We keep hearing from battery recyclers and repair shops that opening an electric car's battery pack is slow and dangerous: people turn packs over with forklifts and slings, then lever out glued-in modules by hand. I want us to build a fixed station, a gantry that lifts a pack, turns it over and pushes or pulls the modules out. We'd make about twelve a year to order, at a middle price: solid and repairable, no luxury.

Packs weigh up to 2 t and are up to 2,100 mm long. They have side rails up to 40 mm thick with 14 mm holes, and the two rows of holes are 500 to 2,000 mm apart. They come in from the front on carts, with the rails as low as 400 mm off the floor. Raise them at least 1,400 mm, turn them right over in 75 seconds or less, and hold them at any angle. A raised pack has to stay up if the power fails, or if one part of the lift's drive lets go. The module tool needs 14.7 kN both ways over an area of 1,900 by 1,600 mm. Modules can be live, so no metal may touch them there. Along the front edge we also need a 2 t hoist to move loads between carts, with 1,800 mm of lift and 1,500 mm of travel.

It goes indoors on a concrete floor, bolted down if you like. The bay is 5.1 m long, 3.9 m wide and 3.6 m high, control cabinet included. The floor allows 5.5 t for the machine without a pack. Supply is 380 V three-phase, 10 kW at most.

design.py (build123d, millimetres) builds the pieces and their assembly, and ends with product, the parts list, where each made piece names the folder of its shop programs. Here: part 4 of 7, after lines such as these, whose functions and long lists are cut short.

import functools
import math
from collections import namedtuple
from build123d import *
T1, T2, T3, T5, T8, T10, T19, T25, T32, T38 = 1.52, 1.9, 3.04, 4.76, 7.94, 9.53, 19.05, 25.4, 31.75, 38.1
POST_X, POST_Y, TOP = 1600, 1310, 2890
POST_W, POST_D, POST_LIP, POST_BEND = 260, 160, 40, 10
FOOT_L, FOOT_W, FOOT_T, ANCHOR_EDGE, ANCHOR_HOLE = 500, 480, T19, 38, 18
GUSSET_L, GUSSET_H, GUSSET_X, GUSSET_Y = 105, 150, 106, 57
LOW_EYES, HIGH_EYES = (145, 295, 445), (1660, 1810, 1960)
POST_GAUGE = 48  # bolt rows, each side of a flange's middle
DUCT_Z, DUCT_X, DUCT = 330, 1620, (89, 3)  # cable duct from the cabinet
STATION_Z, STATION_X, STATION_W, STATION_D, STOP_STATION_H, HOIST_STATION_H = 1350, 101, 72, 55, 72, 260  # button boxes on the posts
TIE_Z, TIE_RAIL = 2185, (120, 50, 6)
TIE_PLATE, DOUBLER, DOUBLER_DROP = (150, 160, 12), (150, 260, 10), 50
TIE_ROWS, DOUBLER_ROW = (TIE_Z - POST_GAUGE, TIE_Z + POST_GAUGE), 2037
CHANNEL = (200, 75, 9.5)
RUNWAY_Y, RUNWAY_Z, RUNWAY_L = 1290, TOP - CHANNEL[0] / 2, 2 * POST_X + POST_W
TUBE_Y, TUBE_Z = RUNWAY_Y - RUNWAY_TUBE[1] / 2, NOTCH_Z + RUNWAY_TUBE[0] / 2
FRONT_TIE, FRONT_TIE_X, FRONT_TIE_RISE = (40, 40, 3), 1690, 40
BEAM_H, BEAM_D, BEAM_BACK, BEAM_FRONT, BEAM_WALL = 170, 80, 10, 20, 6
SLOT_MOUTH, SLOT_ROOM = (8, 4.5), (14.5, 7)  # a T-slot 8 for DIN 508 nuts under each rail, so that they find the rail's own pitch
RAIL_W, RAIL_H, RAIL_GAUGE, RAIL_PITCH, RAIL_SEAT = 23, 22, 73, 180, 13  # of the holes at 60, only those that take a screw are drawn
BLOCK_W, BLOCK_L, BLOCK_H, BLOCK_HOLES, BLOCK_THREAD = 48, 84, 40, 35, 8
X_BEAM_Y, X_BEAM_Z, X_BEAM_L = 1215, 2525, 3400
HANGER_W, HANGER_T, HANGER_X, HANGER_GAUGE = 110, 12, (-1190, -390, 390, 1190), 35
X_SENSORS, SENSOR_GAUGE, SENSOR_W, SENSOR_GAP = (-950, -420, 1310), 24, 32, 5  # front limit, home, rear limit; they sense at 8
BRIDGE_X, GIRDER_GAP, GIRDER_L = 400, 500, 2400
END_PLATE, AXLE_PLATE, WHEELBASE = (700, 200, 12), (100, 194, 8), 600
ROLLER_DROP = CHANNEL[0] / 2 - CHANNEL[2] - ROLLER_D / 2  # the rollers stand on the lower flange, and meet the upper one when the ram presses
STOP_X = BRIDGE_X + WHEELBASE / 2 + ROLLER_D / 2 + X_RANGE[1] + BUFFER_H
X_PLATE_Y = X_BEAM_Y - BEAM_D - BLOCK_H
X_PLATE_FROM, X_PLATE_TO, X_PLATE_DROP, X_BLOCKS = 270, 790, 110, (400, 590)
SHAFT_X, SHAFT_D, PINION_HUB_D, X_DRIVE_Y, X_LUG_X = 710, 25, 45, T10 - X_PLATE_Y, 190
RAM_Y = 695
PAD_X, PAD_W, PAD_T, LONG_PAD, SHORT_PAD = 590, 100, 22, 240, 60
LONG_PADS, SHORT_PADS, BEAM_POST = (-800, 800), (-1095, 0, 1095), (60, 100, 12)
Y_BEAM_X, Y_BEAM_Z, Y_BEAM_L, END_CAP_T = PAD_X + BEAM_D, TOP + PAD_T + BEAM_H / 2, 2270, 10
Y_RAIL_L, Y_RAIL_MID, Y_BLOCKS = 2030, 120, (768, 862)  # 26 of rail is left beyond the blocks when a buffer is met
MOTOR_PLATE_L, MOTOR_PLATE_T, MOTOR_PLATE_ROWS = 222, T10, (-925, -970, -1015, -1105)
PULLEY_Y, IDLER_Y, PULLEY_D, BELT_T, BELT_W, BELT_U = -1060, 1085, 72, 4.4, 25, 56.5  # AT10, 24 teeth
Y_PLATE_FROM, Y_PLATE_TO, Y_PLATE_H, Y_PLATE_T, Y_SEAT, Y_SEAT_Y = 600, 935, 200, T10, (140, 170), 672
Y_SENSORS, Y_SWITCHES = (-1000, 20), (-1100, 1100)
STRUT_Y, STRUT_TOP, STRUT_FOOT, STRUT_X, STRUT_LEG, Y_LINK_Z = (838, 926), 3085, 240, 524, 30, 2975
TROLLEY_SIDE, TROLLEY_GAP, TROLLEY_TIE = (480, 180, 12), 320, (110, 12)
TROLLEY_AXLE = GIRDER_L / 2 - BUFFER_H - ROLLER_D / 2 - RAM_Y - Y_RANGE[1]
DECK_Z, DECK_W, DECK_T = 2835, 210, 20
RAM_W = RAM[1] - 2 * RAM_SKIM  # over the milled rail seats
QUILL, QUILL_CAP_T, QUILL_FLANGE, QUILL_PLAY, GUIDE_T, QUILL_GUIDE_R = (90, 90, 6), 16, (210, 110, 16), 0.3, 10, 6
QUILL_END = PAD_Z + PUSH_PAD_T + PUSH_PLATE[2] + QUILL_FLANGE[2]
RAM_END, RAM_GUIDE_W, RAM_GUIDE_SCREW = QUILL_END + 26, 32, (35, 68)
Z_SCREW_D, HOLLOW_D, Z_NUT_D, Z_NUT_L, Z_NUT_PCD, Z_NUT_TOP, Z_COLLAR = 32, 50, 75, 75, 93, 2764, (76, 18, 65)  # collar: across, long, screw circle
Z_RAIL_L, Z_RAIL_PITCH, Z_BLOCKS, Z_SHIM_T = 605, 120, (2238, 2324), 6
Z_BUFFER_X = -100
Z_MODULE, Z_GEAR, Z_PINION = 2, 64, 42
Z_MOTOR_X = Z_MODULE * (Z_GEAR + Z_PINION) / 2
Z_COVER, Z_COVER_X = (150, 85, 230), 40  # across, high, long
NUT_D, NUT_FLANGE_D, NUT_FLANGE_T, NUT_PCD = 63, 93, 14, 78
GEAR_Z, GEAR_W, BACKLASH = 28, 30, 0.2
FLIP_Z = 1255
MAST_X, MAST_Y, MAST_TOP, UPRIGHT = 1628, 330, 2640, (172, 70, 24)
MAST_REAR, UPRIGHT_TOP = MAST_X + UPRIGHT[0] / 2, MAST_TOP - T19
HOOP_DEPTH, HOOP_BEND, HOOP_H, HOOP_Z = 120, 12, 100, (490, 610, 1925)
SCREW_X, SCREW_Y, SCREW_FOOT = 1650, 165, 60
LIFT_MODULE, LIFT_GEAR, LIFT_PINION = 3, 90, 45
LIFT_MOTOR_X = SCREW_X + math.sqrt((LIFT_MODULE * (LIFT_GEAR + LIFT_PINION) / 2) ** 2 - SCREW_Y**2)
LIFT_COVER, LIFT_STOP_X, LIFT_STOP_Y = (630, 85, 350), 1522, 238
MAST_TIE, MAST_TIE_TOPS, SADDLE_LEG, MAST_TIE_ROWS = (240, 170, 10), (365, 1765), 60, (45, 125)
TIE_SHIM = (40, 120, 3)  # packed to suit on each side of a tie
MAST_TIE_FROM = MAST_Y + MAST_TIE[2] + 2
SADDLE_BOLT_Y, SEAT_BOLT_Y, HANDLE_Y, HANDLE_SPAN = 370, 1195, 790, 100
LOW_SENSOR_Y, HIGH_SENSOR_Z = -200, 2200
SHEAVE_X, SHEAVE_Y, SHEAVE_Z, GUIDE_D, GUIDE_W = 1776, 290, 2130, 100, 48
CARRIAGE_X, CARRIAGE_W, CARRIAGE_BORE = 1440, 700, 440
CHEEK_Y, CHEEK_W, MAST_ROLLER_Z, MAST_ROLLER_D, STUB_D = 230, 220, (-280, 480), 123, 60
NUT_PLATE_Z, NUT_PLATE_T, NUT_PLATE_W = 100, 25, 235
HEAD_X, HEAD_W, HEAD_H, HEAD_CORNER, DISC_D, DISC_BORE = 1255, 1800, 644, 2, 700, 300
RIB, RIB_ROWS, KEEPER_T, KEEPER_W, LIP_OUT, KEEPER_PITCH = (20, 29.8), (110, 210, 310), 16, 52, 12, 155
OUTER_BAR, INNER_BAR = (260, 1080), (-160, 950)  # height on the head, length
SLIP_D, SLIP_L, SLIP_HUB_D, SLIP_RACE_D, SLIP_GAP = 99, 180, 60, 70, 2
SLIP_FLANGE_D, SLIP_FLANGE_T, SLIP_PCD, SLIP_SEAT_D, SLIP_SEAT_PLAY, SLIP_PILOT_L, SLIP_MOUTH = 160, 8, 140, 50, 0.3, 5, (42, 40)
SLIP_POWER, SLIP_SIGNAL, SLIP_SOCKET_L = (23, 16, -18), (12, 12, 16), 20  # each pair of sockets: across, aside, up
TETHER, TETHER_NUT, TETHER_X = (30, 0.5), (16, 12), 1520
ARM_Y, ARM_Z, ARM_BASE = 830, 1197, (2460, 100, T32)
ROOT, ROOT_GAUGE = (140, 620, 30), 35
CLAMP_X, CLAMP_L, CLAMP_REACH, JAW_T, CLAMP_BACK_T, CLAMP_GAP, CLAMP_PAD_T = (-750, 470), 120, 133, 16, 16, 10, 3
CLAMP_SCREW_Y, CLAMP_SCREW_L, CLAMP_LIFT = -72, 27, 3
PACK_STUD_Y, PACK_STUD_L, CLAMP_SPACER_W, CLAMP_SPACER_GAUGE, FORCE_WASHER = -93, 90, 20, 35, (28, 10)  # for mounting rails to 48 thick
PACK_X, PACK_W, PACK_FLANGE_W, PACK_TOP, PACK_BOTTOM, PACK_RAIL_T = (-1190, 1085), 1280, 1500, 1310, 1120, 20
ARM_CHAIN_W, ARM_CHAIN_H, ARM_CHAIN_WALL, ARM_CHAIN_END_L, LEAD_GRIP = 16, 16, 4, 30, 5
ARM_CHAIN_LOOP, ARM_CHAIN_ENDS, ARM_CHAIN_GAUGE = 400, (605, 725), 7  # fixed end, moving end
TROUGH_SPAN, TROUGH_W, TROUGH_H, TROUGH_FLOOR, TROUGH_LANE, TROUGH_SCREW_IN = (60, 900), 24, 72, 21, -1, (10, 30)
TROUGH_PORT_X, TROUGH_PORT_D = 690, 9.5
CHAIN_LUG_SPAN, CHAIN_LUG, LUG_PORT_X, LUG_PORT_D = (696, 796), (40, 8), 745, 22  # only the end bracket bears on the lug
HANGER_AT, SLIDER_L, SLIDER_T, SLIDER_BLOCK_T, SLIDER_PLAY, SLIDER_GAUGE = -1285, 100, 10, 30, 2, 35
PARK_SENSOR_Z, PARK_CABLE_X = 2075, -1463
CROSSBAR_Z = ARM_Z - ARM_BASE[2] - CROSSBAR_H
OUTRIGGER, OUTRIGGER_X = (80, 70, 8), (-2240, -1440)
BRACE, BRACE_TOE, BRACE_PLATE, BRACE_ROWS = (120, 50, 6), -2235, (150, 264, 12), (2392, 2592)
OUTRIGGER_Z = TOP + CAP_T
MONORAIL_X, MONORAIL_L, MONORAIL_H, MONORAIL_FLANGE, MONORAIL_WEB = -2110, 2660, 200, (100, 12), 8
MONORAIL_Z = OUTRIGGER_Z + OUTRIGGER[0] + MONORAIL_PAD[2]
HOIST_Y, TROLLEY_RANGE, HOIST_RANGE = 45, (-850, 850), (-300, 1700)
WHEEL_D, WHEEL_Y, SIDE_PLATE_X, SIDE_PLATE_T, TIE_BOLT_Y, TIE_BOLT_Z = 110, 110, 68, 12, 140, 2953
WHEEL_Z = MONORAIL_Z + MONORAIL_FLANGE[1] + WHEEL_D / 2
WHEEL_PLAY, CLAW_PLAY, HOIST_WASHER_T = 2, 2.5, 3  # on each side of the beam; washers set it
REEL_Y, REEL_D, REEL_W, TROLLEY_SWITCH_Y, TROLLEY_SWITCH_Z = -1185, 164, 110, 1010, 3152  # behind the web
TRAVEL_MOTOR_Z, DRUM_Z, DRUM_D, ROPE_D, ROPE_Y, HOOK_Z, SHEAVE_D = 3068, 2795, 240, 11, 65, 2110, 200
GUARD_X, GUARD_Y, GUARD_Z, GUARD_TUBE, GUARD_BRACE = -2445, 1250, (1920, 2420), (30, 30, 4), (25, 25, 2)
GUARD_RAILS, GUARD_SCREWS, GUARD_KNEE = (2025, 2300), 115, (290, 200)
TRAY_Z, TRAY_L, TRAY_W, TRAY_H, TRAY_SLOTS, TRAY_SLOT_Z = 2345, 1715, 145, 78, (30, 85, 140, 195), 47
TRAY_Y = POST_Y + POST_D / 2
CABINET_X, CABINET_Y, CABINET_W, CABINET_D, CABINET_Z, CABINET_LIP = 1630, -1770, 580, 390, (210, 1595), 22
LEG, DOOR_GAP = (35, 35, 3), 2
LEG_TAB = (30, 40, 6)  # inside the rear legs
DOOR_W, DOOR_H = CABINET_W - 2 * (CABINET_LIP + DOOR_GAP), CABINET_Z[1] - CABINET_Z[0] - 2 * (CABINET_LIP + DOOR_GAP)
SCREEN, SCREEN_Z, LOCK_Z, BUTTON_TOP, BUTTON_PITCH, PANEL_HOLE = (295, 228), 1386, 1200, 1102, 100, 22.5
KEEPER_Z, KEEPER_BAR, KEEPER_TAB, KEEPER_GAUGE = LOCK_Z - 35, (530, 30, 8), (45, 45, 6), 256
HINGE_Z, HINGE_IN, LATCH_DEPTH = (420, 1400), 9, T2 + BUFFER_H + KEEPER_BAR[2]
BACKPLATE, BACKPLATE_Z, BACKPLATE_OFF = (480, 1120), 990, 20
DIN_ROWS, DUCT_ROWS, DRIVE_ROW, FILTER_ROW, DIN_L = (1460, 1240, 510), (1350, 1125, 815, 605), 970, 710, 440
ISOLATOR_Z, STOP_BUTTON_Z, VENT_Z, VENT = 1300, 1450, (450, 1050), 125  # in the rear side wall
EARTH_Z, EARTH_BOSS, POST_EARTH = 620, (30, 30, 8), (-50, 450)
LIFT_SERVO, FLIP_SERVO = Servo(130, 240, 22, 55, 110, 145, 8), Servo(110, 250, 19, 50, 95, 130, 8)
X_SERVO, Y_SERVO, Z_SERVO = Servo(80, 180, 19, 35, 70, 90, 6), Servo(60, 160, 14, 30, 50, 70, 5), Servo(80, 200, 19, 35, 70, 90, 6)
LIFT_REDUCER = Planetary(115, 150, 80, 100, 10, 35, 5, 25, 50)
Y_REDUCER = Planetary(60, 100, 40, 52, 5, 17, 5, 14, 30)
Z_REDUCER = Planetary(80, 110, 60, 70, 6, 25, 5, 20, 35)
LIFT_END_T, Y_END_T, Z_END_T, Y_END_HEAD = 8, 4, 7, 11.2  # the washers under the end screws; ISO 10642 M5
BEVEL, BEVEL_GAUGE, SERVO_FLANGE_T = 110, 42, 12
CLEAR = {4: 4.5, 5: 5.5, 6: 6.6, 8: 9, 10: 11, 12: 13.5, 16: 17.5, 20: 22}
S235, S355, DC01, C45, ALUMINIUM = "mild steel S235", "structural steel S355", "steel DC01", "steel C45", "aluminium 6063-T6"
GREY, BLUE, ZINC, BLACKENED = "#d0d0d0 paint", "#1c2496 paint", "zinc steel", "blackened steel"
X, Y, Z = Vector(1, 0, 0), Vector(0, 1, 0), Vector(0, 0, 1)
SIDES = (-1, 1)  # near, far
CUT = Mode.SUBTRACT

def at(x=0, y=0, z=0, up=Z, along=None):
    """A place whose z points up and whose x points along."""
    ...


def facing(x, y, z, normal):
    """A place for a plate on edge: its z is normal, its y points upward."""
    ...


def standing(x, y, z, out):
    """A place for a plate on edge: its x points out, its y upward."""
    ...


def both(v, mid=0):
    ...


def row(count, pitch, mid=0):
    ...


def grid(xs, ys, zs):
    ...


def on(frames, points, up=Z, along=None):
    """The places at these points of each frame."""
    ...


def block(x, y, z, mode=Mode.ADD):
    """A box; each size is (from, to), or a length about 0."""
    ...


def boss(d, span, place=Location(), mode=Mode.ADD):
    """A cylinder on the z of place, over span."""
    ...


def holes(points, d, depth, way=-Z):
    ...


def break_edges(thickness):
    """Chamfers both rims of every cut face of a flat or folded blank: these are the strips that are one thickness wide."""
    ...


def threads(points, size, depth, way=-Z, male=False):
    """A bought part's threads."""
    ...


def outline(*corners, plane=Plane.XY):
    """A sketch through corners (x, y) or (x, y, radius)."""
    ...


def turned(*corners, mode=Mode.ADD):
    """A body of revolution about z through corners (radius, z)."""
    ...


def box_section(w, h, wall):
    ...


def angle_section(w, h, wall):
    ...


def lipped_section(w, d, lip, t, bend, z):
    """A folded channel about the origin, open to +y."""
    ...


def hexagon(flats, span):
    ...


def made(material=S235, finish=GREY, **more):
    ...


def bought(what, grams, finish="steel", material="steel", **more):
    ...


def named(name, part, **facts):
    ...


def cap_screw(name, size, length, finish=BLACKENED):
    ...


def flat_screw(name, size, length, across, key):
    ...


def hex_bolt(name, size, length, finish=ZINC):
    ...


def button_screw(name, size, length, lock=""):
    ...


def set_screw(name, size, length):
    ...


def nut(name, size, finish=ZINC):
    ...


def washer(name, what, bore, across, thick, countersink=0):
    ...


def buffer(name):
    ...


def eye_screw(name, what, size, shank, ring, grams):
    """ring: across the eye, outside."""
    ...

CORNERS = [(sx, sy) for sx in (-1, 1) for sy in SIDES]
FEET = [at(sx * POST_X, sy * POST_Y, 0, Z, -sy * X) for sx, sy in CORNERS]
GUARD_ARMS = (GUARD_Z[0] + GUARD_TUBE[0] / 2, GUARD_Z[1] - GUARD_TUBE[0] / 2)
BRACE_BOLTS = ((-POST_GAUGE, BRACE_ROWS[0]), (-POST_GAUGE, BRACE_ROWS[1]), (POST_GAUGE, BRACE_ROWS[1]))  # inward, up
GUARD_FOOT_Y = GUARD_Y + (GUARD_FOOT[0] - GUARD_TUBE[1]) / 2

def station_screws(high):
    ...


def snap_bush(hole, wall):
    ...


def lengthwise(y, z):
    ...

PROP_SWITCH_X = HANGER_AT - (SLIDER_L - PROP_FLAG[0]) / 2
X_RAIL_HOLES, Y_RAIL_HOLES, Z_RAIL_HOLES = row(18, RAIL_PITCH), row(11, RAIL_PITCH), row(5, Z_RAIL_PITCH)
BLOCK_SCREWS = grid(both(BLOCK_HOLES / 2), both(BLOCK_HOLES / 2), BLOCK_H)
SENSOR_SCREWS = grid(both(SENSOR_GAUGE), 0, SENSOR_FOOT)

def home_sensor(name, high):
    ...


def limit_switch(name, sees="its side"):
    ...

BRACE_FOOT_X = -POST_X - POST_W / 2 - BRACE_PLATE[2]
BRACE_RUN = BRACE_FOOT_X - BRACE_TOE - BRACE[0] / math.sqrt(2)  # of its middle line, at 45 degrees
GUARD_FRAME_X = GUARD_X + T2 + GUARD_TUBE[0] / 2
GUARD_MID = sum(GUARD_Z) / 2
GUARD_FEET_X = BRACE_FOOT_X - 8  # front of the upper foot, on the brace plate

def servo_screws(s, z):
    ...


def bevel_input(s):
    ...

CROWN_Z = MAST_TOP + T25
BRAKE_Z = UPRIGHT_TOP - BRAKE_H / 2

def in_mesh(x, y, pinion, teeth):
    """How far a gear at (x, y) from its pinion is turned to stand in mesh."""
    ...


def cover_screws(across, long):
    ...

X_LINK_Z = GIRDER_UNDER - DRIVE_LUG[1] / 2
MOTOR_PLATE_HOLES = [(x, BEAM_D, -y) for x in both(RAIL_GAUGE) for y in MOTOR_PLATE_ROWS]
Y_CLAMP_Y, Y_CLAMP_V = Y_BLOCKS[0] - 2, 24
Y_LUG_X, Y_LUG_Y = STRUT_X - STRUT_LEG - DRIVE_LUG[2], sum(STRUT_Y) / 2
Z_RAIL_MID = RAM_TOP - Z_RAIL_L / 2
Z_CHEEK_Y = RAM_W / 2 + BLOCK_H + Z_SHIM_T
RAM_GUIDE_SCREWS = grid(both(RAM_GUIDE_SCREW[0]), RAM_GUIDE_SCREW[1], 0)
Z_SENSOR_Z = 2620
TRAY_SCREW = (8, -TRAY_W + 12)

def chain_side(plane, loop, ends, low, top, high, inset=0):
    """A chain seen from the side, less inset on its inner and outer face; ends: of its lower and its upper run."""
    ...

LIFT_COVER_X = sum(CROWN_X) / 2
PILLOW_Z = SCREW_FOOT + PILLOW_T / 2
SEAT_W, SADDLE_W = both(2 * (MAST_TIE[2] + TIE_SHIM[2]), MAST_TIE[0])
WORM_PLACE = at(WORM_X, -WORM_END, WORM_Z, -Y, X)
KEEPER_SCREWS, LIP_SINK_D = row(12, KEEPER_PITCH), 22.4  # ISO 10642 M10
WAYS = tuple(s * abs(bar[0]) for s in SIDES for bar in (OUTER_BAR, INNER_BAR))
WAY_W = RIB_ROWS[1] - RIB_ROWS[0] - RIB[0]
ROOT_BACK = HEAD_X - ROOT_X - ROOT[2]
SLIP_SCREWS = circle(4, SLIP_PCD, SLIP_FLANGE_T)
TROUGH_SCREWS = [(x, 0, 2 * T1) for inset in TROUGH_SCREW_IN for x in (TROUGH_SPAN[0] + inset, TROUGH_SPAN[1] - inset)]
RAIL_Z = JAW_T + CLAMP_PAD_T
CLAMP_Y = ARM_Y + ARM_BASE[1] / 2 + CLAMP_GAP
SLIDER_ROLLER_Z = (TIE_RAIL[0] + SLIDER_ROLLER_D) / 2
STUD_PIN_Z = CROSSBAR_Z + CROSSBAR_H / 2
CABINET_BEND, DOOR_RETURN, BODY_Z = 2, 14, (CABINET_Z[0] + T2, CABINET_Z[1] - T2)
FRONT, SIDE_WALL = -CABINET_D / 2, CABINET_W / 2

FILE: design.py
DOOR_MID = sum(CABINET_Z) / 2
HINGE_AT = (DOOR_W / 2 - HINGE_IN, FRONT + HINGE_IN)
BUTTONS = grid(row(4, BUTTON_PITCH), tuple(BUTTON_TOP - k * BUTTON_PITCH for k in range(5)), 0)
SCREEN_STUDS = grid(both(SCREEN[0] / 2 - 8), both(SCREEN[1] / 2 - 8), 0)
VENT_SCREWS = grid(both(VENT / 2 + 7), both(VENT / 2 + 7), 0)
BACKPLATE_GAUGE, BACKPLATE_ROWS = BACKPLATE[0] / 2 - 14, both(BACKPLATE[1] / 2 - 20, BACKPLATE_Z)
BACKPLATE_SCREWS = grid(both(BACKPLATE_GAUGE), BACKPLATE_ROWS, 0)
PANEL_Y = CABINET_D / 2 - T2 - BACKPLATE_OFF - T5
GLAND_AT, DOOR_BUFFER = (180, 80), (-200, 0, KEEPER_BAR[2])


@made(DC01)
def make_cabinet_shell():
    with BuildPart() as p:
        extrude(Rot(0, 0, 180) * lipped_section(CABINET_W, CABINET_D, CABINET_LIP, T2, CABINET_BEND, BODY_Z[0]), amount=BODY_Z[1] - BODY_Z[0])
        break_edges(T2)
        holes([(DUCT_X - CABINET_X, CABINET_D / 2, DUCT_Z)], DUCT[0] + 0.4, T2, -Y)
        holes(grid(SIDE_WALL, -80, (ISOLATOR_Z, STOP_BUTTON_Z)), PANEL_HOLE, T2, -X)
        for z in VENT_Z:
            block((SIDE_WALL - T2, SIDE_WALL), VENT, both(VENT / 2, z), CUT)
            holes([(SIDE_WALL, y, z + v) for y, v, _ in VENT_SCREWS], CLEAR[4], T2, -X)
    return p.part


def cabinet_lid():
    with BuildSketch() as sketch:
        RectangleRounded(CABINET_W, CABINET_D, CABINET_BEND + T2)
    extrude(sketch.sketch, amount=T2)
    break_edges(T2)


@made(DC01)
def make_cabinet_roof():
    with BuildPart() as p:
        cabinet_lid()
    return p.part


@made(DC01)
def make_cabinet_floor():
    with BuildPart() as p:
        cabinet_lid()
        holes([(*GLAND_AT, T2)], 32.5, T2)
    return p.part


@made(DC01)
def make_cabinet_sill():
    with BuildPart() as p:
        block(CABINET_W - 2 * CABINET_LIP, CABINET_LIP - T2, (-T2, 0))
        break_edges(T2)
    return p.part


@made()
def make_cabinet_leg():
    with BuildPart() as p:
        extrude(box_section(*LEG), amount=CABINET_Z[0])
    return p.part


@made()
def make_leg_tab():
    with BuildPart() as p:
        block(LEG_TAB[0], (-LEG_TAB[1], 0), (0, LEG_TAB[2]))
        holes([(0, -24, LEG_TAB[2])], CLEAR[10], LEG_TAB[2])  # M10 floor anchor
    return p.part


@made()  # its face is masked, and stays bare
def make_earth_boss():
    with BuildPart() as p:
        block(*EARTH_BOSS[:2], (0, EARTH_BOSS[2]))
        holes([(0, 0, EARTH_BOSS[2])], 6, EARTH_BOSS[2])
    return p.part


LUG_MOUTH = (24, 0, 3)


@bought("ring terminal M6 for 6 mm2", 3, "tin", "copper")
def make_earth_lug():
    with BuildPart() as p:
        boss(12, (0, 1))
        block((0, LUG_MOUTH[0]), 5, (0, 1))
        boss(5.5, (-12, 0), at(*LUG_MOUTH, X))
        boss(6.4, (0, 1), mode=CUT)
    return p.part


@made()
def make_cable_duct():
    with BuildPart() as p:
        span = (CABINET_Y + CABINET_D / 2 - T2 - 6, T8 + 6 - POST_Y - POST_D / 2)
        boss(DUCT[0], span)
        boss(DUCT[0] - 2 * DUCT[1], span, mode=CUT)
    return p.part


@made(DC01)
def make_door():
    """Its face is z = 0, its y the height over the floor."""
    x = DOOR_W / 2
    half = [(x - T2, -T2, CABINET_BEND), (x - T2, -DOOR_RETURN), (x, -DOOR_RETURN), (x, 0, CABINET_BEND + T2)]
    with BuildPart() as p:
        extrude(outline(*half, *[(-c[0], *c[1:]) for c in half[::-1]], plane=Plane.XZ.offset(-DOOR_MID)), amount=DOOR_H / 2, both=True)
        break_edges(T2)
        holes([*BUTTONS, (0, LOCK_Z, 0)], PANEL_HOLE, T2)
        block(SCREEN[0] - 32, both(SCREEN[1] / 2 - 16, SCREEN_Z), (-T2, 0), CUT)
        holes([(x, y + SCREEN_Z, 0) for x, y, _ in SCREEN_STUDS], CLEAR[4], T2)
    return p.part


HINGE = "concealed weld-on hinge, 100 degrees"


@bought(HINGE, 45, GREY)
def make_hinge_bracket():
    wall = SIDE_WALL - T2 - HINGE_AT[0]
    with BuildPart() as p:
        extrude(outline((2, -2), (-2, 4), (-16, 9), (-16, 22), (wall, 22), (wall, 34), (-22, 34), (-22, 4)), amount=-12)
        block((wall - 4, wall), (14, 44), (-26, 14))
        boss(9, (-12, 0))
        boss(6, (0, 20))
        boss(9, (20.1, 23))
        boss(6, (20, 21))
    return p.part


@bought(HINGE, 15, GREY)
def make_hinge_knuckle():
    with BuildPart() as p:
        boss(10, (0, 20))
        block((-14, 2), (T2 - HINGE_IN, -3), (0, 20))
        boss(6.08, (0, 20), mode=CUT)
    return p.part


def panel_thread(deep):
    return threads([(0, 0, 0)], 22, deep, male=True)


LOCK = "quarter-turn lock with double-bit insert"


@bought(LOCK, 55, "chrome", "zinc", threads=panel_thread(30))
def make_lock_barrel():
    with BuildPart() as p:
        turned((7, -30), (11, -30), (11, 0), (16, 0), (14, 6), (7, 6))
        boss(17.1, (-12.05, -7.95), mode=CUT)
    return p.part


CAM_T = 4


@bought(LOCK, 40, "chrome", "zinc", threads=threads([(0, 0, 0.5 - LATCH_DEPTH - CAM_T)], 6, 12, Z))
def make_lock_spindle():
    with BuildPart() as p:
        boss(13.9, (-LATCH_DEPTH, 4))
        boss(17, (-12, -8))
        block(9, 9, (0.5 - LATCH_DEPTH - CAM_T, -LATCH_DEPTH))
        block(3, 9, (-2, 4), CUT)
        holes([(0, 0, 0.5 - LATCH_DEPTH - CAM_T)], 6, 12, Z)
    return p.part


@bought("cam 45 for a quarter-turn lock, square 9", 22, ZINC)
def make_lock_cam():
    with BuildPart() as p:
        block((-10, 45), 18, (-LATCH_DEPTH - CAM_T, -LATCH_DEPTH))
        block(9.1, 9.1, 4 * LATCH_DEPTH, CUT)
    return p.part


@made(finish=ZINC)
def make_lock_keeper():
    with BuildPart() as p:
        block(*KEEPER_BAR[:2], (0, KEEPER_BAR[2]))
        holes(grid(both(KEEPER_GAUGE), 0, KEEPER_BAR[2]), CLEAR[6], KEEPER_BAR[2])
        holes([DOOR_BUFFER], 8, KEEPER_BAR[2])
    return p.part


@made()
def make_keeper_tab():
    with BuildPart() as p:
        extrude(angle_section(*KEEPER_TAB), amount=30, both=True)
        holes([(SIDE_WALL - T2 - KEEPER_GAUGE, 0, 0)], 6, KEEPER_TAB[2], Y)
    return p.part


@bought("ring nut M22 x 1.5", 4, "black plastic", "PA6", threads=threads([(0, 0, 0)], 22, 6, Z))
def make_ring_nut():
    with BuildPart() as p:
        add(hexagon(27, (0, 6)))
        boss(22, (0, 6), mode=CUT)
    return p.part


def panel_stem():
    boss(22, (-14, 0))
    boss(19, (-42, -14))


@bought("push button 22 mm, 24 V, flush", 25, "#8a8a8a plastic", "PC", threads=panel_thread(14))
def make_push_button():
    with BuildPart() as p:
        turned((0, 0), (14, 0), (14, 3, 1), (11, 3), (11, 2), (0, 2))
        panel_stem()
    return p.part


@bought("emergency stop button 22 mm, two break contacts", 60, "#c0281e plastic", "PC", threads=panel_thread(14))
def make_stop_button():
    with BuildPart() as p:
        turned((0, 0), (15, 0), (15, 18), (20, 18), (20, 32, 7), (0, 32))
        panel_stem()
    return p.part


@bought("main isolator switch, 3 poles, 32 A, 22 mm centre fixing", 180, "#c0281e plastic", "PC", threads=panel_thread(14))
def make_isolator():
    with BuildPart() as p:
        block(64, 64, (0, 12))
        block(14, 56, (12, 32))
        panel_stem()
    return p.part


@bought("touch panel 12 inch, 24 V 20 W", 1900, "#c6c6c6 plastic", "PC-ABS", threads=threads(SCREEN_STUDS, 4, 10, male=True))
def make_touch_panel():
    with BuildPart() as p:
        block(*SCREEN, (0, 3))
        block(SCREEN[0] - 33, SCREEN[1] - 33, (-42, 0))
        for x, y, _ in SCREEN_STUDS:
            boss(4, (-10, 0), Pos(x, y))
    return p.part


def vent(deep):
    with BuildPart() as p:
        block(VENT + 25, VENT + 25, (0, 10))
        block(VENT - 1, VENT - 1, (-deep, 0))
        with GridLocations(1, 14, 1, 8):
            block(VENT - 15, 7, (-deep, 10), CUT)
        holes(VENT_SCREWS, 4, 8, Z)
    return p.part


@bought("filter fan 24 V 5 W", 520, "#c6c6c6 plastic", "ABS V0", threads=threads(VENT_SCREWS, 4, 8, Z))
def make_filter_fan():
    return vent(55)


@bought("outlet filter 150", 140, "#c6c6c6 plastic", "ABS V0", threads=threads(VENT_SCREWS, 4, 8, Z))
def make_outlet_filter():
    return vent(14)


@bought("cable gland M32 x 1.5", 35, "black plastic", "PA6", threads=threads([(0, 0, 0)], 32, 12, male=True))
def make_mains_gland():
    with BuildPart() as p:
        add(hexagon(41, (0, 28)))
        boss(32, (-12, 0))
        boss(18, (-12, 28), mode=CUT)
    return p.part


@bought("lock nut M32 x 1.5", 8, "black plastic", "PA6", threads=threads([(0, 0, 0)], 32, 7, Z))
def make_gland_nut():
    with BuildPart() as p:
        add(hexagon(41, (0, 7)))
        boss(32, (0, 7), mode=CUT)
    return p.part


# The backplate and what it carries: its face is z = 0, its y the height over the floor
RAIL_SCREWS = grid(both(DIN_L / 2 - 8), 0, 0)
DRIVES_X, DRIVE_H, DRIVE_D, DRIVE_GAUGE = (-170, -70, 20, 100, 180), 170, 170, 94
FILTER_X, RESISTOR_X, BOX_GAUGE = -110, 110, 92
PANEL_SCREWS = ([(x, y, 0) for x, _, _ in RAIL_SCREWS for y in DIN_ROWS + DUCT_ROWS] + grid(DRIVES_X, both(DRIVE_GAUGE, DRIVE_ROW), 0)
                + grid(both(BOX_GAUGE, FILTER_X) + both(BOX_GAUGE, RESISTOR_X), FILTER_ROW, 0))
BREAKER_X, CONTACTOR_X, BRANCH_X, SUPPLY_X = -190, (-135, -88), (-35, 22, 79), 165
RELAY_X, PLC_X, DRIVER_X, DC_CONTACTOR_X, DC_BREAKER_X, FUSE_X = -188, -88, 25, 87, 122, 160
TAB_T = 1.5


@made(finish=ZINC)
def make_backplate():
    with BuildPart() as p:
        block(BACKPLATE[0], both(BACKPLATE[1] / 2, BACKPLATE_Z), (-T5, 0))
        break_edges(T5)
        holes(BACKPLATE_SCREWS, CLEAR[8], T5)
        holes(PANEL_SCREWS, 4, T5)
    return p.part


@made()
def make_backplate_bar():
    with BuildPart() as p:
        block(BACKPLATE[0], 25, (-BACKPLATE_OFF, 0))
        holes(grid(both(BACKPLATE_GAUGE), 0, 0), 8, BACKPLATE_OFF)
    return p.part


@bought("top-hat rail EN 60715, 35 x 7.5, 440 long", 190, ZINC)
def make_din_rail():
    half = [(13.5, 0), (13.5, 6.5), (17.5, 6.5), (17.5, 7.5), (12.5, 7.5), (12.5, TAB_T)]
    with BuildPart() as p:
        extrude(outline(*half, *[(-y, z) for y, z in half[::-1]], plane=Plane.YZ), amount=DIN_L / 2, both=True)
        holes(RAIL_SCREWS, CLEAR[4], TAB_T, Z)
    return p.part


@bought("wiring duct 40 x 60, 440 long", 210, "#9a9a9a plastic", "PVC")
def make_wiring_duct():
    with BuildPart() as p:
        block(DIN_L, 40, (0, 60))
        block(DIN_L, 40 - 2 * TAB_T, (TAB_T, 60), CUT)
        holes(RAIL_SCREWS, CLEAR[4], TAB_T, Z)
    return p.part


def rail_device(name, what, size, grams):
    """A module that snaps on a 35 top-hat rail."""
    with BuildPart() as p:
        block(*size[:2], (4, size[2]))
        block(size[0], 35.1, (6.45, 7.5), CUT)
        block(size[0], 34, (4, 6.45), CUT)
    return named(name, p.part, bought=what, grams=grams, material="PA6 V0", finish="#b8b8b8 plastic")


def servo_drive(name, what, wide, grams):
    with BuildPart() as p:
        block(wide, DRIVE_H, (0, DRIVE_D))
        block(wide, 2 * DRIVE_GAUGE + 16, (0, TAB_T))
        holes(grid(0, both(DRIVE_GAUGE), 0), CLEAR[4], TAB_T, Z)
    return named(name, p.part, bought=what, grams=grams, material="aluminium", finish="#303030 plastic")


def flanged_box(name, what, size, grams):
    with BuildPart() as p:
        block(2 * BOX_GAUGE - 20, size[0], (0, size[1]))
        block(2 * BOX_GAUGE + 16, size[0], (0, TAB_T))
        holes(grid(both(BOX_GAUGE), 0, 0), CLEAR[4], TAB_T, Z)
    return named(name, p.part, bought=what, grams=grams, material="aluminium", finish="aluminium")


# ---------------------------------------------------------------- Slip ring: the rear face of the head is z = 0, y points up
SLIP_RING = "flange slip ring 24 V, 4 rings of 20 A and 16 of 2 A, gold contacts, IP54, sealed ball bearings, with tether, keyed sockets and flexible rotor leads"
TETHER_END = (0, NUT_PLATE_Z, TETHER_X - HEAD_X - T38)


def slip_hub(play, mode):
    boss(SLIP_HUB_D + 2 * play, (SLIP_FLANGE_T, SLIP_L - 10), mode=mode)
    boss(SLIP_RACE_D + 2 * play, (20 - play, SLIP_L - 10 + play), mode=mode)


@bought(SLIP_RING, 1300, "aluminium", "aluminium")
def make_slip_ring_rotor():
    with BuildPart() as p:
        boss(SLIP_SEAT_D - SLIP_SEAT_PLAY, (-SLIP_PILOT_L, 0))
        chamfer(p.edges().group_by(Axis.Z)[0], 1)
        boss(SLIP_FLANGE_D, (0, SLIP_FLANGE_T))
        slip_hub(0, Mode.ADD)
        boss(SLIP_MOUTH[0], (-SLIP_PILOT_L, SLIP_MOUTH[1]), mode=CUT)
        holes(SLIP_SCREWS, CLEAR[6], SLIP_FLANGE_T)
    return p.part


@bought(SLIP_RING, 1500, "aluminium", "aluminium", threads=threads([TETHER_END], 8, TETHER_NUT[1], -Y))
def make_slip_ring_stator():
    """It rides on the rotor. Its tether, a folded leaf of spring steel with a steel nut, keeps it from turning and gives every other way."""
    leaf = NUT_PLATE_Z - TETHER_NUT[1]
    with BuildPart() as p:
        boss(SLIP_D, (SLIP_FLANGE_T + SLIP_GAP, SLIP_L))
        slip_hub(0.05, CUT)
        for across, aside, up in (SLIP_POWER, SLIP_SIGNAL):
            for x in both(aside):
                boss(across, (SLIP_L, SLIP_L + SLIP_SOCKET_L), Pos(x, up))
        block(TETHER[0], (SLIP_HUB_D / 2, leaf), (SLIP_L, SLIP_L + TETHER[1]))
        block(TETHER[0], (leaf, leaf + TETHER[1]), (SLIP_L, TETHER_END[2] + 10))
        boss(TETHER_NUT[0], (0, TETHER_NUT[1]), at(*TETHER_END, -Y))
        holes([TETHER_END], 8, TETHER_NUT[1], -Y)
    return p.part


# ---------------------------------------------------------------- Chains to the arms: x runs outward from the flip axis, the head's face is z = 0
ARM_CHAIN_Z = (2 * T1, ROOT_BACK - CHAIN_LUG[1])
ARM_CHAIN_RUNS = (ARM_CHAIN_Z[0] + ARM_CHAIN_H / 2, ARM_CHAIN_Z[1] - ARM_CHAIN_H / 2)
ARM_CHAIN_FOOT, ARM_CHAIN_HEAD = (grid(both(ARM_CHAIN_GAUGE, end - ARM_CHAIN_END_L / 2), 0, z) for end, z in zip(ARM_CHAIN_ENDS, ARM_CHAIN_Z))
ARM_CHAIN_THREAD = (ARM_CHAIN_H - LEAD_GRIP) / 2


@made(DC01)
def make_trough_side():
    """Two of them, one turned round and laid in the other, carry the chain whichever side of the head is up."""
    wall, edge = TROUGH_W / 2, TROUGH_W / 2 - TROUGH_FLOOR
    with BuildPart() as p:
        extrude(outline((edge, 0), (wall, 0, 2 * T1), (wall, TROUGH_H), (wall - T1, TROUGH_H), (wall - T1, T1, T1), (edge, T1), plane=Plane.YZ.offset(TROUGH_SPAN[0])),
                amount=TROUGH_SPAN[1] - TROUGH_SPAN[0])
        break_edges(T1)
        holes(TROUGH_SCREWS, CLEAR[5], 2 * T1)
        for points, d in ((ARM_CHAIN_FOOT, CLEAR[5]), ([(TROUGH_PORT_X, 0, 0)], TROUGH_PORT_D)):
            holes([(spot, 0, T1) for x, _, _ in points for spot in (x, sum(TROUGH_SPAN) - x)], d, T1)
    return p.part


@made()
def make_chain_lug():
    with BuildPart() as p:
        block(CHAIN_LUG_SPAN, CHAIN_LUG[0], (ARM_CHAIN_Z[1], ROOT_BACK))
        holes(ARM_CHAIN_HEAD, CLEAR[5], CHAIN_LUG[1], Z)
        holes([(LUG_PORT_X, 0, ROOT_BACK)], LUG_PORT_D, CHAIN_LUG[1])
    return p.part


def arm_chain_bracket(k):
    """At the fixed (0) or the moving (1) end; its clamp grips the lead."""
    span = (ARM_CHAIN_ENDS[k] - ARM_CHAIN_END_L, ARM_CHAIN_ENDS[k])
    block(span, ARM_CHAIN_W, both(ARM_CHAIN_H / 2, ARM_CHAIN_RUNS[k]))
    block(span, ARM_CHAIN_W - 2 * ARM_CHAIN_WALL, both(LEAD_GRIP / 2, ARM_CHAIN_RUNS[k]), CUT)


@bought("energy chain 16 x 16, R28, 28 links, with a steel fixed end and strain relief clamp", 110, "#8c8c8c plastic", "PA6-GF30", threads=threads(ARM_CHAIN_FOOT, 5, ARM_CHAIN_THREAD, Z))
def make_arm_chain():  # the fixed bracket is drawn in one with the links
    run = (Plane.XZ, ARM_CHAIN_LOOP, [end - ARM_CHAIN_END_L for end in ARM_CHAIN_ENDS], *ARM_CHAIN_Z, ARM_CHAIN_H)
    with BuildPart() as p:
        extrude(chain_side(*run), amount=ARM_CHAIN_W / 2, both=True)
        extrude(chain_side(*run, ARM_CHAIN_WALL), amount=ARM_CHAIN_W / 2 - ARM_CHAIN_WALL, both=True, mode=CUT)
        arm_chain_bracket(0)
        holes(ARM_CHAIN_FOOT, 5, ARM_CHAIN_THREAD, Z)
    return p.part


@bought("pivoting steel end bracket with strain relief clamp for an energy chain 16 x 16", 40, "#8c8c8c paint", threads=threads(ARM_CHAIN_HEAD, 5, ARM_CHAIN_THREAD))
def make_arm_chain_end():  # the last link pivots on its two pins
    with BuildPart() as p:
        arm_chain_bracket(1)
        holes(ARM_CHAIN_HEAD, 5, ARM_CHAIN_THREAD)
    return p.part


@bought("snap-in cable grommet for a 9.5 hole", 1, "black plastic", "PA6")
def make_trough_bush():
    return snap_bush(TROUGH_PORT_D, 2 * T1)


# ---------------------------------------------------------------- Where things stand
HERE = Location()


def behind(places, grip):
    """The places of the nuts of bolts at these places."""
    return on(places, [(0, 0, -grip)], -Z)


def raised(places, z):
    return on(places, [(0, 0, z)])


def flange_screws(place, s):
    return on(place, servo_screws(s, -SERVO_FLANGE_T), -Z)


def rail_screws(rails, pitches):
    return on(rails, grid(pitches, 0, RAIL_SEAT))


def block_screws(blocks, plate):
    return on(blocks, [(x, y, z + plate) for x, y, z in BLOCK_SCREWS])


# Frame
POST_GUSSETS = ([standing(s * POST_W / 2, y, FOOT_T, s * X) for s in SIDES for y in both(GUSSET_Y)]
                + [standing(x, s * POST_D / 2, FOOT_T, s * Y) for s in SIDES for x in both(GUSSET_X)])
GUSSETS = [f * g for f in FEET for g in POST_GUSSETS] + [standing(x, s * MAST_Y, FOOT_T, s * Y) for s in SIDES for x in both(UPRIGHT[0] / 2 - 16, MAST_X)]
INNER_FACES = [facing(sx * (POST_X - POST_W / 2), sy * POST_Y, TIE_Z, -sx * X) for sx, sy in CORNERS]
OUTER_FACES = [facing(POST_X + POST_W / 2, s * POST_Y, TIE_Z, X) for s in SIDES]
EYES = on(INNER_FACES, [(0, z - TIE_Z, 0) for z in LOW_EYES + HIGH_EYES], Z, Y)
TIE_BOLTS = on(INNER_FACES, grid(both(POST_GAUGE), both(POST_GAUGE), DOUBLER[2] + TIE_PLATE[2]))
DOUBLER_BOLTS = (on(INNER_FACES + OUTER_FACES, grid(both(POST_GAUGE), DOUBLER_ROW - TIE_Z, DOUBLER[2]))
                 + on(OUTER_FACES, grid(both(POST_GAUGE), both(POST_GAUGE), DOUBLER[2])))
PARK_SENSOR = INNER_FACES[1] * Pos(0, PARK_SENSOR_Z - TIE_Z, DOUBLER[2])
TIE_RAILS = lengthwise(POST_Y, TIE_Z)
WEB_Y = RUNWAY_Y - CHANNEL[2]
RUNWAY_STOPS = [at(sx * STOP_X, sy * WEB_Y, RUNWAY_Z, -sx * sy * Z, sx * X) for sx, sy in CORNERS]
FRONT_PLATES = [facing(-FRONT_TIE_X, s * WEB_Y, RUNWAY_Z, -s * Y) for s in SIDES]
TUBE_ENDS = [facing(RUNWAY_L / 2, y, TUBE_Z, X) for y in both(TUBE_Y)]
X_BEAMS = lengthwise(X_BEAM_Y, X_BEAM_Z)
BEAM_HANGERS = on(X_BEAMS, grid(0, 0, HANGER_X))
X_RAILS = on(X_BEAMS, grid(both(RAIL_GAUGE), BEAM_D, 0), Y, Z)
X_HOMES = on(X_BEAMS[0], grid(-BEAM_H / 2, BEAM_D / 2, tuple(-x for x in X_SENSORS)), -X)
PROP_SWITCH = X_BEAMS[1] * at(-BEAM_H / 2, BEAM_D / 2, PROP_SWITCH_X, -X)
STOP_STATIONS = [facing(x, POST_Y + POST_D / 2, STATION_Z, Y) for x in both(POST_X)]
HOIST_STATION = facing(STATION_X - POST_X, POST_D / 2 - POST_Y, STATION_Z, Y)
OUTRIGGERS = [at(0, s * POST_Y, OUTRIGGER_Z + OUTRIGGER[0] / 2, X, Z) for s in SIDES]
BRACES = [at(BRACE_FOOT_X - BRACE_RUN / 2, s * POST_Y, OUTRIGGER_Z - BRACE_RUN / 2, Z - X, Z + X) for s in SIDES]
BRACE_SCREWS = [at(BRACE_FOOT_X, s * (POST_Y - y), z, -X) for s in SIDES for y, z in BRACE_BOLTS]
MONORAIL = Pos(MONORAIL_X, 0, MONORAIL_Z)
MONORAIL_PADS = on(MONORAIL, grid(0, both(POST_Y), 0))
REEL = facing(MONORAIL_X + MONORAIL_WEB / 2, REEL_Y, MONORAIL_Z + MONORAIL_H / 2, X)
TROLLEY_SWITCHES = [facing(MONORAIL_X + MONORAIL_WEB / 2, y, TROLLEY_SWITCH_Z, X) for y in both(TROLLEY_SWITCH_Y)]
GUARD = facing(GUARD_X + T2, 0, GUARD_MID, -X)

GUARD_FEET = [[facing(GUARD_FEET_X, s * GUARD_FOOT_Y, z, X) for s in SIDES] for z in GUARD_ARMS]
KNEE_RISE = (GUARD_ARMS[1] - GUARD_ARMS[0] - GUARD_TUBE[0] - GUARD_KNEE[1]) / 2
GUARD_KNEES = [at(GUARD_FRAME_X + (GUARD_TUBE[0] + GUARD_KNEE[0]) / 2, y, GUARD_MID + s * KNEE_RISE,
                  GUARD_KNEE[0] * X + s * GUARD_KNEE[1] * Z, s * GUARD_KNEE[0] * Z - GUARD_KNEE[1] * X) for y in both(GUARD_Y) for s in SIDES]
TRAYS = [Pos(x, -TRAY_Y, TRAY_Z) for x in both(TRAY_L / 2)]

# Hoist
HOIST_PLACE = Pos(MONORAIL_X, HOIST_Y)
HOIST_BOLTS = on(HOIST_PLACE, grid(-SIDE_PLATE_X - SIDE_PLATE_T, both(TIE_BOLT_Y), TIE_BOLT_Z), -X)
WHEELS = [on(HOIST_PLACE, grid(0, both(WHEEL_Y), WHEEL_Z), s * X) for s in SIDES]
DRUM, HOOK = HOIST_PLACE * at(0, 0, DRUM_Z, Y), HOIST_PLACE * Pos(0, ROPE_Y, HOOK_Z)

# Mast and the three ball screws
SADDLES = [at(POST_X, s * MAST_Y, z, Z, s * X) for z in MAST_TIE_TOPS for s in SIDES]
SEATS = [at(POST_X, s * (POST_Y - POST_D / 2), z, Z, -s * X) for z in MAST_TIE_TOPS for s in SIDES]
MAST_TIES = [[at(POST_X, s * MAST_TIE_FROM, z, s * Y, s * X) for s in SIDES] for z in MAST_TIE_TOPS]
HANDLES = [at(POST_X, y, MAST_TIE_TOPS[0], Z, Y) for y in both(HANDLE_Y)]
TIE_SHIMS = [facing(POST_X + sx * (wide + TIE_SHIM[2]) / 2, sy * y, top - sum(MAST_TIE_ROWS) / 2, X)
             for wide, y in ((MAST_TIE[0], SADDLE_BOLT_Y), (SEAT_W, SEAT_BOLT_Y)) for sx, sy in CORNERS for top in MAST_TIE_TOPS]
RAM_AXIS = at(BRIDGE_X, RAM_Y, 0, Z, -X)
CROWN, DECK = Pos(0, 0, CROWN_Z), RAM_AXIS * Pos(0, 0, DECK_Z)
SCREW_SEATS = on(CROWN, grid(SCREW_X, both(SCREW_Y), 0)) + [DECK]
SPINDLES = [place * in_mesh(SCREW_X - LIFT_MOTOR_X, y, LIFT_PINION, LIFT_GEAR) for place, y in zip(SCREW_SEATS, both(SCREW_Y))]
SPINDLES.append(DECK * in_mesh(-Z_MOTOR_X, 0, Z_PINION, Z_GEAR))
PILLOWS = on(HERE, grid(SCREW_X, both(SCREW_Y), PILLOW_Z))
BRAKES, BRAKE_HUBS = on(HERE, grid(SCREW_X, both(SCREW_Y), BRAKE_Z)), raised(SPINDLES[:2], BRAKE_Z - CROWN_Z)
LIFT_PINION_PLACE = Pos(LIFT_MOTOR_X, 0, CROWN_Z + GEAR_Z)
LIFT_DRIVE = Pos(LIFT_MOTOR_X, 0, MAST_TOP)
LIFT_SERVO_PLACE = LIFT_DRIVE * Pos(0, 0, -LIFT_REDUCER.length)
LIFT_HOOD, Z_HOOD = CROWN * Pos(LIFT_COVER_X, 0), DECK * Pos(Z_COVER_X, 0)
LIFT_STOPS = on(HERE, grid(LIFT_STOP_X, both(LIFT_STOP_Y), MAST_TOP))
GUIDE = facing(SHEAVE_X, SHEAVE_Y, SHEAVE_Z, -Y)
LOW_SENSOR = facing(MAST_REAR + HOOP_DEPTH - T10, LOW_SENSOR_Y, HOOP_Z[0], -X)
HIGH_SENSOR = at(MAST_X - UPRIGHT[0] / 2, MAST_Y - UPRIGHT[1] / 2, HIGH_SENSOR_Z, -X, Z)

# Carriage, head and arms
CARRIAGE, HEAD = at(CARRIAGE_X, 0, FLIP_Z, -X, -Y), at(HEAD_X, 0, FLIP_Z, -X, -Y)
CHEEKS = [at(MAST_X, s * (CHEEK_Y + T25), FLIP_Z, s * Y, X) for s in SIDES]
MAST_ROLLERS = [place * Pos(0, -s * z) for place, s in zip(CHEEKS, SIDES) for z in MAST_ROLLER_Z]
LIFT_NUTS = on(HERE, grid(SCREW_X, both(SCREW_Y), FLIP_Z + NUT_PLATE_Z - NUT_FLANGE_T))
FLIP_DRIVE = CARRIAGE * WORM_PLACE
FLIP_INPUT = FLIP_DRIVE * bevel_input(FLIP_SERVO)
FLIP_SERVO_PLACE = FLIP_INPUT * Rot(0, 0, 90)
HALVES = [HEAD * Rot(0, 0, 180), HEAD]  # of the near and of the far arm
SLIP_RING_PLACE = facing(HEAD_X + T38, 0, FLIP_Z, X)
TROUGHS = on(HALVES, [(0, TROUGH_LANE, 0)], Z, -X)
EDGE_RIBS = on(HALVES, [(0, RIB_ROWS[0], 0)]) + on(HALVES, [(0, RIB_ROWS[2], 0)], Z, -X)
MIDDLE_RIBS = on(HALVES, [(0, RIB_ROWS[1], 0)])
LINERS = [HEAD * at(0, y - s * WAY_W / 2, 0, Z, s * X) for y in WAYS for s in SIDES]
OUTER_BARS, INNER_BARS = (on(HALVES, [(-ARM_Y - ROOT[0] / 2, bar[0], 0)]) for bar in (OUTER_BAR, INNER_BAR))
CLAMPS = [at(x, s * CLAMP_Y, ARM_Z, Z, s * X) for s in SIDES for x in CLAMP_X]
FORCE_WASHERS = on(HERE, grid(CLAMP_X, both(CLAMP_Y + PACK_STUD_Y), ARM_Z + RAIL_Z + PACK_RAIL_T))
SLIDERS = [at(HANGER_AT, s * POST_Y, TIE_Z, Z, s * X) for s in SIDES]
HANGER_RODS = on(HERE, grid(HANGER_AT, both(POST_Y), 0))
SLIDER_ROLLERS = on(SLIDERS, grid(both(SLIDER_GAUGE), 0, SLIDER_ROLLER_Z), Y)
RING_PINS = on(HERE, grid(HANGER_AT, both(ARM_Y), ARM_Z))
STUD_PINS = on(HANGER_RODS, [(-22.5, 0, STUD_PIN_Z)], X)
CROSSBAR = Pos(HANGER_AT, 0, CROSSBAR_Z)

# Bridge, Y slide and ram
BRIDGE_ENDS = [facing(BRIDGE_X, s * (GIRDER_L / 2 + END_PLATE[2]), RUNWAY_Z, s * Y) for s in SIDES]
BRIDGE_ROLLERS = on(BRIDGE_ENDS, grid(both(WHEELBASE / 2), -ROLLER_DROP, 0))
AXLE_PLATES = behind(BRIDGE_ROLLERS, END_PLATE[2])
X_BLOCK_PLACES = [at(x, s * (X_BEAM_Y - BEAM_D), z, -s * Y) for s in SIDES for x in X_BLOCKS for z in both(RAIL_GAUGE, X_BEAM_Z)]
SHAFT_ENDS = [at(SHAFT_X, 0, X_BEAM_Z, s * Y, Z) for s in SIDES]
SHAFT_BEARING = SHAFT_ENDS[1] * at(0, 0, X_PLATE_Y - T10, -Z, X + Y)
X_LINKS = [at(X_LUG_X, -s * X_DRIVE_Y, X_LINK_Z, -s * Y, X) for s in SIDES]
Y_LINK = at(Y_LUG_X, Y_LUG_Y, Y_LINK_Z, -X, -Y)
X_DRIVE = SHAFT_ENDS[1] * Pos(0, 0, X_DRIVE_Y)
X_INPUT = X_DRIVE * bevel_input(X_SERVO)
Y_BEAM = at(Y_BEAM_X, 0, Y_BEAM_Z, -Y, Z)
BEAM_POSTS = on(Y_BEAM, grid(0, 0, SHORT_PADS))
Y_RAILS = on(Y_BEAM, grid(both(RAIL_GAUGE), BEAM_D, -Y_RAIL_MID), Y, Z)
Y_HOMES, Y_LIMITS = (on(Y_BEAM, grid(BEAM_H / 2, BEAM_D / 2, tuple(-y for y in ys)), X) for ys in (Y_SENSORS, Y_SWITCHES))
MOTOR_PLATE = at(PAD_X, PULLEY_Y, Y_BEAM_Z, X, Y)
Y_DRIVE = MOTOR_PLATE * Pos(0, 0, -MOTOR_PLATE_T)
Y_INPUT = Y_DRIVE * Pos(0, 0, -Y_REDUCER.length)
Y_SERVO_PLACE = Y_INPUT * Rot(0, 0, -90)
PULLEY, IDLER_PLACE = at(Y_BEAM_X - BELT_U, PULLEY_Y, Y_BEAM_Z, X, Y), at(Y_BEAM_X - BELT_U, IDLER_Y, Y_BEAM_Z, -X)
Y_BLOCK_PLACES = [at(PAD_X, y, z, -X) for y in Y_BLOCKS for z in both(RAIL_GAUGE, Y_BEAM_Z)]
Y_CARRIAGE = at(PAD_X - BLOCK_H, 0, Y_BEAM_Z, -X, -Y)
BELT_CLAMP, Y_SEAT_PLACE = Y_CARRIAGE * Pos(-Y_CLAMP_Y, 0), Y_CARRIAGE * Pos(-Y_SEAT_Y, 0, Y_PLATE_T)
TROLLEY_CHEEKS = [facing(BRIDGE_X + s * TROLLEY_GAP / 2, RAM_Y, RUNWAY_Z, s * X) for s in SIDES]
TROLLEY_ROLLERS = on(TROLLEY_CHEEKS, grid(both(TROLLEY_AXLE), -ROLLER_DROP, TROLLEY_SIDE[2]))
Z_DRIVE = DECK * Pos(Z_MOTOR_X, 0, -DECK_T)
Z_INPUT = Z_DRIVE * Pos(0, 0, -Z_REDUCER.length)
Z_PINION_PLACE = DECK * Pos(Z_MOTOR_X, 0, GEAR_Z)
Z_SERVO_PLACE = Z_INPUT * Rot(0, 0, -90)
Z_RAILS = [RAM_AXIS * at(0, s * RAM_W / 2, Z_RAIL_MID, s * Y, Z) for s in SIDES]
Z_BLOCK_PLACES = [RAM_AXIS * at(0, s * RAM_W / 2, z, s * Y, Z) for s in SIDES for z in Z_BLOCKS]
Z_HOME = RAM_AXIS * facing(Z_BUFFER_X + 10, Z_CHEEK_Y, Z_SENSOR_Z, -Y)
RAM_GUIDES = [RAM_AXIS * Pos(0, 0, RAM_END - T10) * Rot(0, 0, turn) for turn in range(0, 360, 90)]
Z_NUT = RAM_AXIS * Pos(0, 0, Z_NUT_TOP - NUT_FLANGE_T)
PUSHER = RAM_AXIS * Pos(0, 0, QUILL_END - QUILL_FLANGE[2])

# Cabinet
CABINET = Pos(CABINET_X, CABINET_Y)
DOOR, PANEL, WALL = CABINET * facing(0, FRONT, 0, -Y), CABINET * facing(0, PANEL_Y, 0, -Y), CABINET * facing(SIDE_WALL, 0, 0, X)
HINGES = on(CABINET, grid(*HINGE_AT, HINGE_Z))
LOCK_PLACE, KEEPER, SCREEN_PLACE = DOOR * Pos(0, LOCK_Z), DOOR * Pos(0, KEEPER_Z, -LATCH_DEPTH), DOOR * Pos(0, SCREEN_Z)
STOP_BUTTON, ISOLATOR, VENTS = WALL * Pos(-80, STOP_BUTTON_Z), WALL * Pos(-80, ISOLATOR_Z), on(WALL, grid(0, VENT_Z, 0))
GLAND = CABINET * at(*GLAND_AT, CABINET_Z[0], -Z)
LEG_X, LEG_Y = SIDE_WALL - LEG[0] / 2 - 2, -FRONT - LEG[1] / 2 - 2
EARTH_BOSSES = [DOOR * at(DOOR_W / 2 - 60, EARTH_Z, -T2, -Z, -Y), WALL * at(-120, EARTH_Z, -T2, -Z, -Y)]
EARTHS = raised(EARTH_BOSSES, EARTH_BOSS[2]) + [FEET[2] * at(POST_EARTH[0], T8 - POST_D / 2, POST_EARTH[1], Y, -Z)]

# Fasteners that serve in several places
SENSOR_SCREW_PLACES = (on(PARK_SENSOR, SENSOR_SCREWS)
                       + on([*X_HOMES, PROP_SWITCH], SENSOR_SCREWS)
                       + on(TROLLEY_SWITCHES, SENSOR_SCREWS)
                       + on(Y_HOMES + Y_LIMITS, SENSOR_SCREWS))
COVER_SCREW_PLACES = (on(LIFT_HOOD, cover_screws(LIFT_COVER[0], LIFT_COVER[2]))
                      + on(Z_HOOD, cover_screws(Z_COVER[0], Z_COVER[2]))
                      + on(STOP_STATIONS, station_screws(STOP_STATION_H)) + on(HOIST_STATION, station_screws(HOIST_STATION_H))
                      + on(Pos(0, -TRAY_Y, TRAY_Z), grid(both(TRAY_SCREW[0]), TRAY_SCREW[1], T3)) + raised(on(TROUGHS, ARM_CHAIN_HEAD), CHAIN_LUG[1]))
RAIL_SCREW_PLACES = (rail_screws(X_RAILS, X_RAIL_HOLES)
                     + rail_screws(Y_RAILS, Y_RAIL_HOLES)
                     + rail_screws(Z_RAILS, Z_RAIL_HOLES) + on(raised(RAM_GUIDES, T10), RAM_GUIDE_SCREWS))
SLOT_NUT_PLACES = raised(on(X_RAILS, grid(X_RAIL_HOLES, 0, 0)) + on(Y_RAILS, grid(Y_RAIL_HOLES, 0, 0)) + on(Y_BEAM, MOTOR_PLATE_HOLES, Y, Z), -SLOT_MOUTH[1])
TIE_NUT_PLACES = (behind(TIE_BOLTS, TIE_PLATE[2] + DOUBLER[2] + T8)
                  + behind(DOUBLER_BOLTS, DOUBLER[2] + T8)
                  + behind(BRACE_SCREWS, BRACE_PLATE[2] + T8))

if __name__ == "__main__":
    eye_bolt = eye_screw("Eye bolt", "eye bolt DIN 580 M10", 10, 17, 45, 110)
    eye_nut = nut("Eye nut", 10)
    park_sensor = home_sensor("Park sensor", 47)
    sensor_screw = cap_screw("Sensor screw", 5, 12)
    tie_bolt = hex_bolt("Tie bolt", 12, 45, BLACKENED)
    tie_nut = nut("Tie nut", 12)
    doubler_bolt = hex_bolt("Doubler bolt", 12, 35, BLACKENED)
    stop_bolt = hex_bolt("Stop bolt", 12, 30)
    x_buffer = buffer("X buffer")
    runway_bolt = hex_bolt("Runway bolt", 12, 25)
    hanger_screw = cap_screw("Hanger screw", 8, 25, ZINC)
    rail_screw = cap_screw("Rail screw", 6, 20)
    rack_screw = cap_screw("Rack screw", 6, 25)
    x_sensor = home_sensor("X sensor", 36)
    prop_switch = limit_switch("Prop switch", "its tip")
    outrigger_screw = cap_screw("Outrigger screw", 12, 20)
    monorail_screw = cap_screw("Monorail screw", 8, 16)
    trolley_buffer = buffer("Trolley buffer")
    trolley_switch = home_sensor("Trolley switch", 59)
    reel_screw = cap_screw("Reel screw", 6, 12)
    hoist_washer = washer("Hoist washer", "ISO7089 M20", 21, 37, HOIST_WASHER_T)
    hoist_bolt = hex_bolt("Hoist bolt", 20, 180, BLUE)
    hoist_nut = nut("Hoist nut", 20, BLUE)
    guard_screw = cap_screw("Guard screw", 8, 30, ZINC)
    tray_screw = cap_screw("Tray screw", 8, 12, ZINC)
    tray_post_screw = cap_screw("Tray post screw", 6, 20, ZINC)
    chain_foot_screw = button_screw("Chain foot screw", 6, 10)
    chain_head_screw = button_screw("Chain head screw", 6, 12)
    plain_washer = washer("Plain washer", "ISO7089 M10", 10.5, 20, 2)
    guide_screw = cap_screw("Guide screw", 10, 60, ZINC)
    saddle_screw = cap_screw("Saddle screw", 10, 25)
    seat_bolt = hex_bolt("Seat bolt", 10, 25)
    handle_screw = cap_screw("Handle screw", 8, 20)
    lift_buffer = buffer("Lift buffer")
    pillow_screw = cap_screw("Pillow screw", 10, 70)
    yoke_bolt = hex_bolt("Yoke bolt", 12, 35)
    crown_bolt = hex_bolt("Crown bolt", 16, 65)
    lift_stop_screw = cap_screw("Lift stop screw", 10, 45)
    housing_screw = cap_screw("Housing screw", 8, 35)
    lift_end_washer = washer("Lift end washer", "hardened shaft end washer 10.5 x 36 x 8", 10.5, 36, LIFT_END_T)
    lift_end_screw = cap_screw("Lift end screw", 10, 55)
    brake_screw = cap_screw("Brake screw", 6, 55)
    lift_reducer_screw = cap_screw("Lift reducer screw", 10, 40)
    large_servo_screw = cap_screw("Large servo screw", 8, 25)
    cover_screw = button_screw("Cover screw", 5, 12)
    low_sensor = home_sensor("Low sensor", 119)
    high_sensor = home_sensor("High sensor", 71)
    long_sensor_screw = cap_screw("Long sensor screw", 5, 16)
    stub_bolt = hex_bolt("Stub bolt", 16, 40)
    slew_screw = cap_screw("Slew screw", 16, 120)
    ring_screw = cap_screw("Ring screw", 16, 130)
    bevel_screw = cap_screw("Bevel screw", 8, 120)
    keeper_screw = cap_screw("Keeper screw", 10, 65)
    lip_screw = flat_screw("Lip screw", 10, 65, LIP_SINK_D, 6)
    cylinder_screw = cap_screw("Cylinder screw", 10, 50)
    rod_nut = nut("Rod nut", 20)
    clamp_screw = eye_screw("Clamp screw", "eye bolt DIN 580 M16", 16, CLAMP_SCREW_L, 63, 280)
    pack_nut = nut("Pack nut", 12)
    slider_screw = cap_screw("Slider screw", 8, 25)
    slider_axle = cap_screw("Slider axle", 8, 70)
    slider_set_screw = set_screw("Slider set screw", 10, 12)
    slider_stop = cap_screw("Slider stop", 6, 8)
    axle_screw = cap_screw("Axle screw", 8, 20)
    axle_bolt = hex_bolt("Axle bolt", 20, 60)
    y_buffer = buffer("Y buffer")
    block_screw = cap_screw("Block screw", 6, 16)
    link_screw = cap_screw("Link screw", 12, 25)
    collar_screw = set_screw("Collar screw", 6, 8)
    small_servo_screw = cap_screw("Small servo screw", 6, 20)
    chain_arm_screw = cap_screw("Chain arm screw", 8, 30)
    beam_post_screw = cap_screw("Beam post screw", 8, 25)
    beam_cap_screw = cap_screw("Beam cap screw", 5, 20)
    y_sensor = home_sensor("Y sensor", 18)
    y_switch = limit_switch("Y switch")
    take_up_screw = cap_screw("Take up screw", 5, 30)
    y_reducer_screw = cap_screw("Y reducer screw", 5, 16)
    y_end_washer = washer("Y end washer", "hardened shaft end washer 5.5 x 22 x 4, countersunk", 5.5, 22, Y_END_T, Y_END_HEAD)
    y_end_screw = flat_screw("Y end screw", 5, 35, Y_END_HEAD, 3)
    y_foot_screw = button_screw("Y foot screw", 5, 8, " with thread lock")
    y_head_screw = button_screw("Y head screw", 5, 16)
    z_buffer = buffer("Z buffer")
    z_sensor = home_sensor("Z sensor", 41)
    z_block_screw = cap_screw("Z block screw", 6, 30)
    z_end_washer = washer("Z end washer", "hardened shaft end washer 8.4 x 30 x 7", 8.4, 30, Z_END_T)
    z_end_screw = cap_screw("Z end screw", 8, 60)
    z_reducer_screw = cap_screw("Z reducer screw", 6, 30)
    z_nut_screw = cap_screw("Z nut screw", 8, 40)
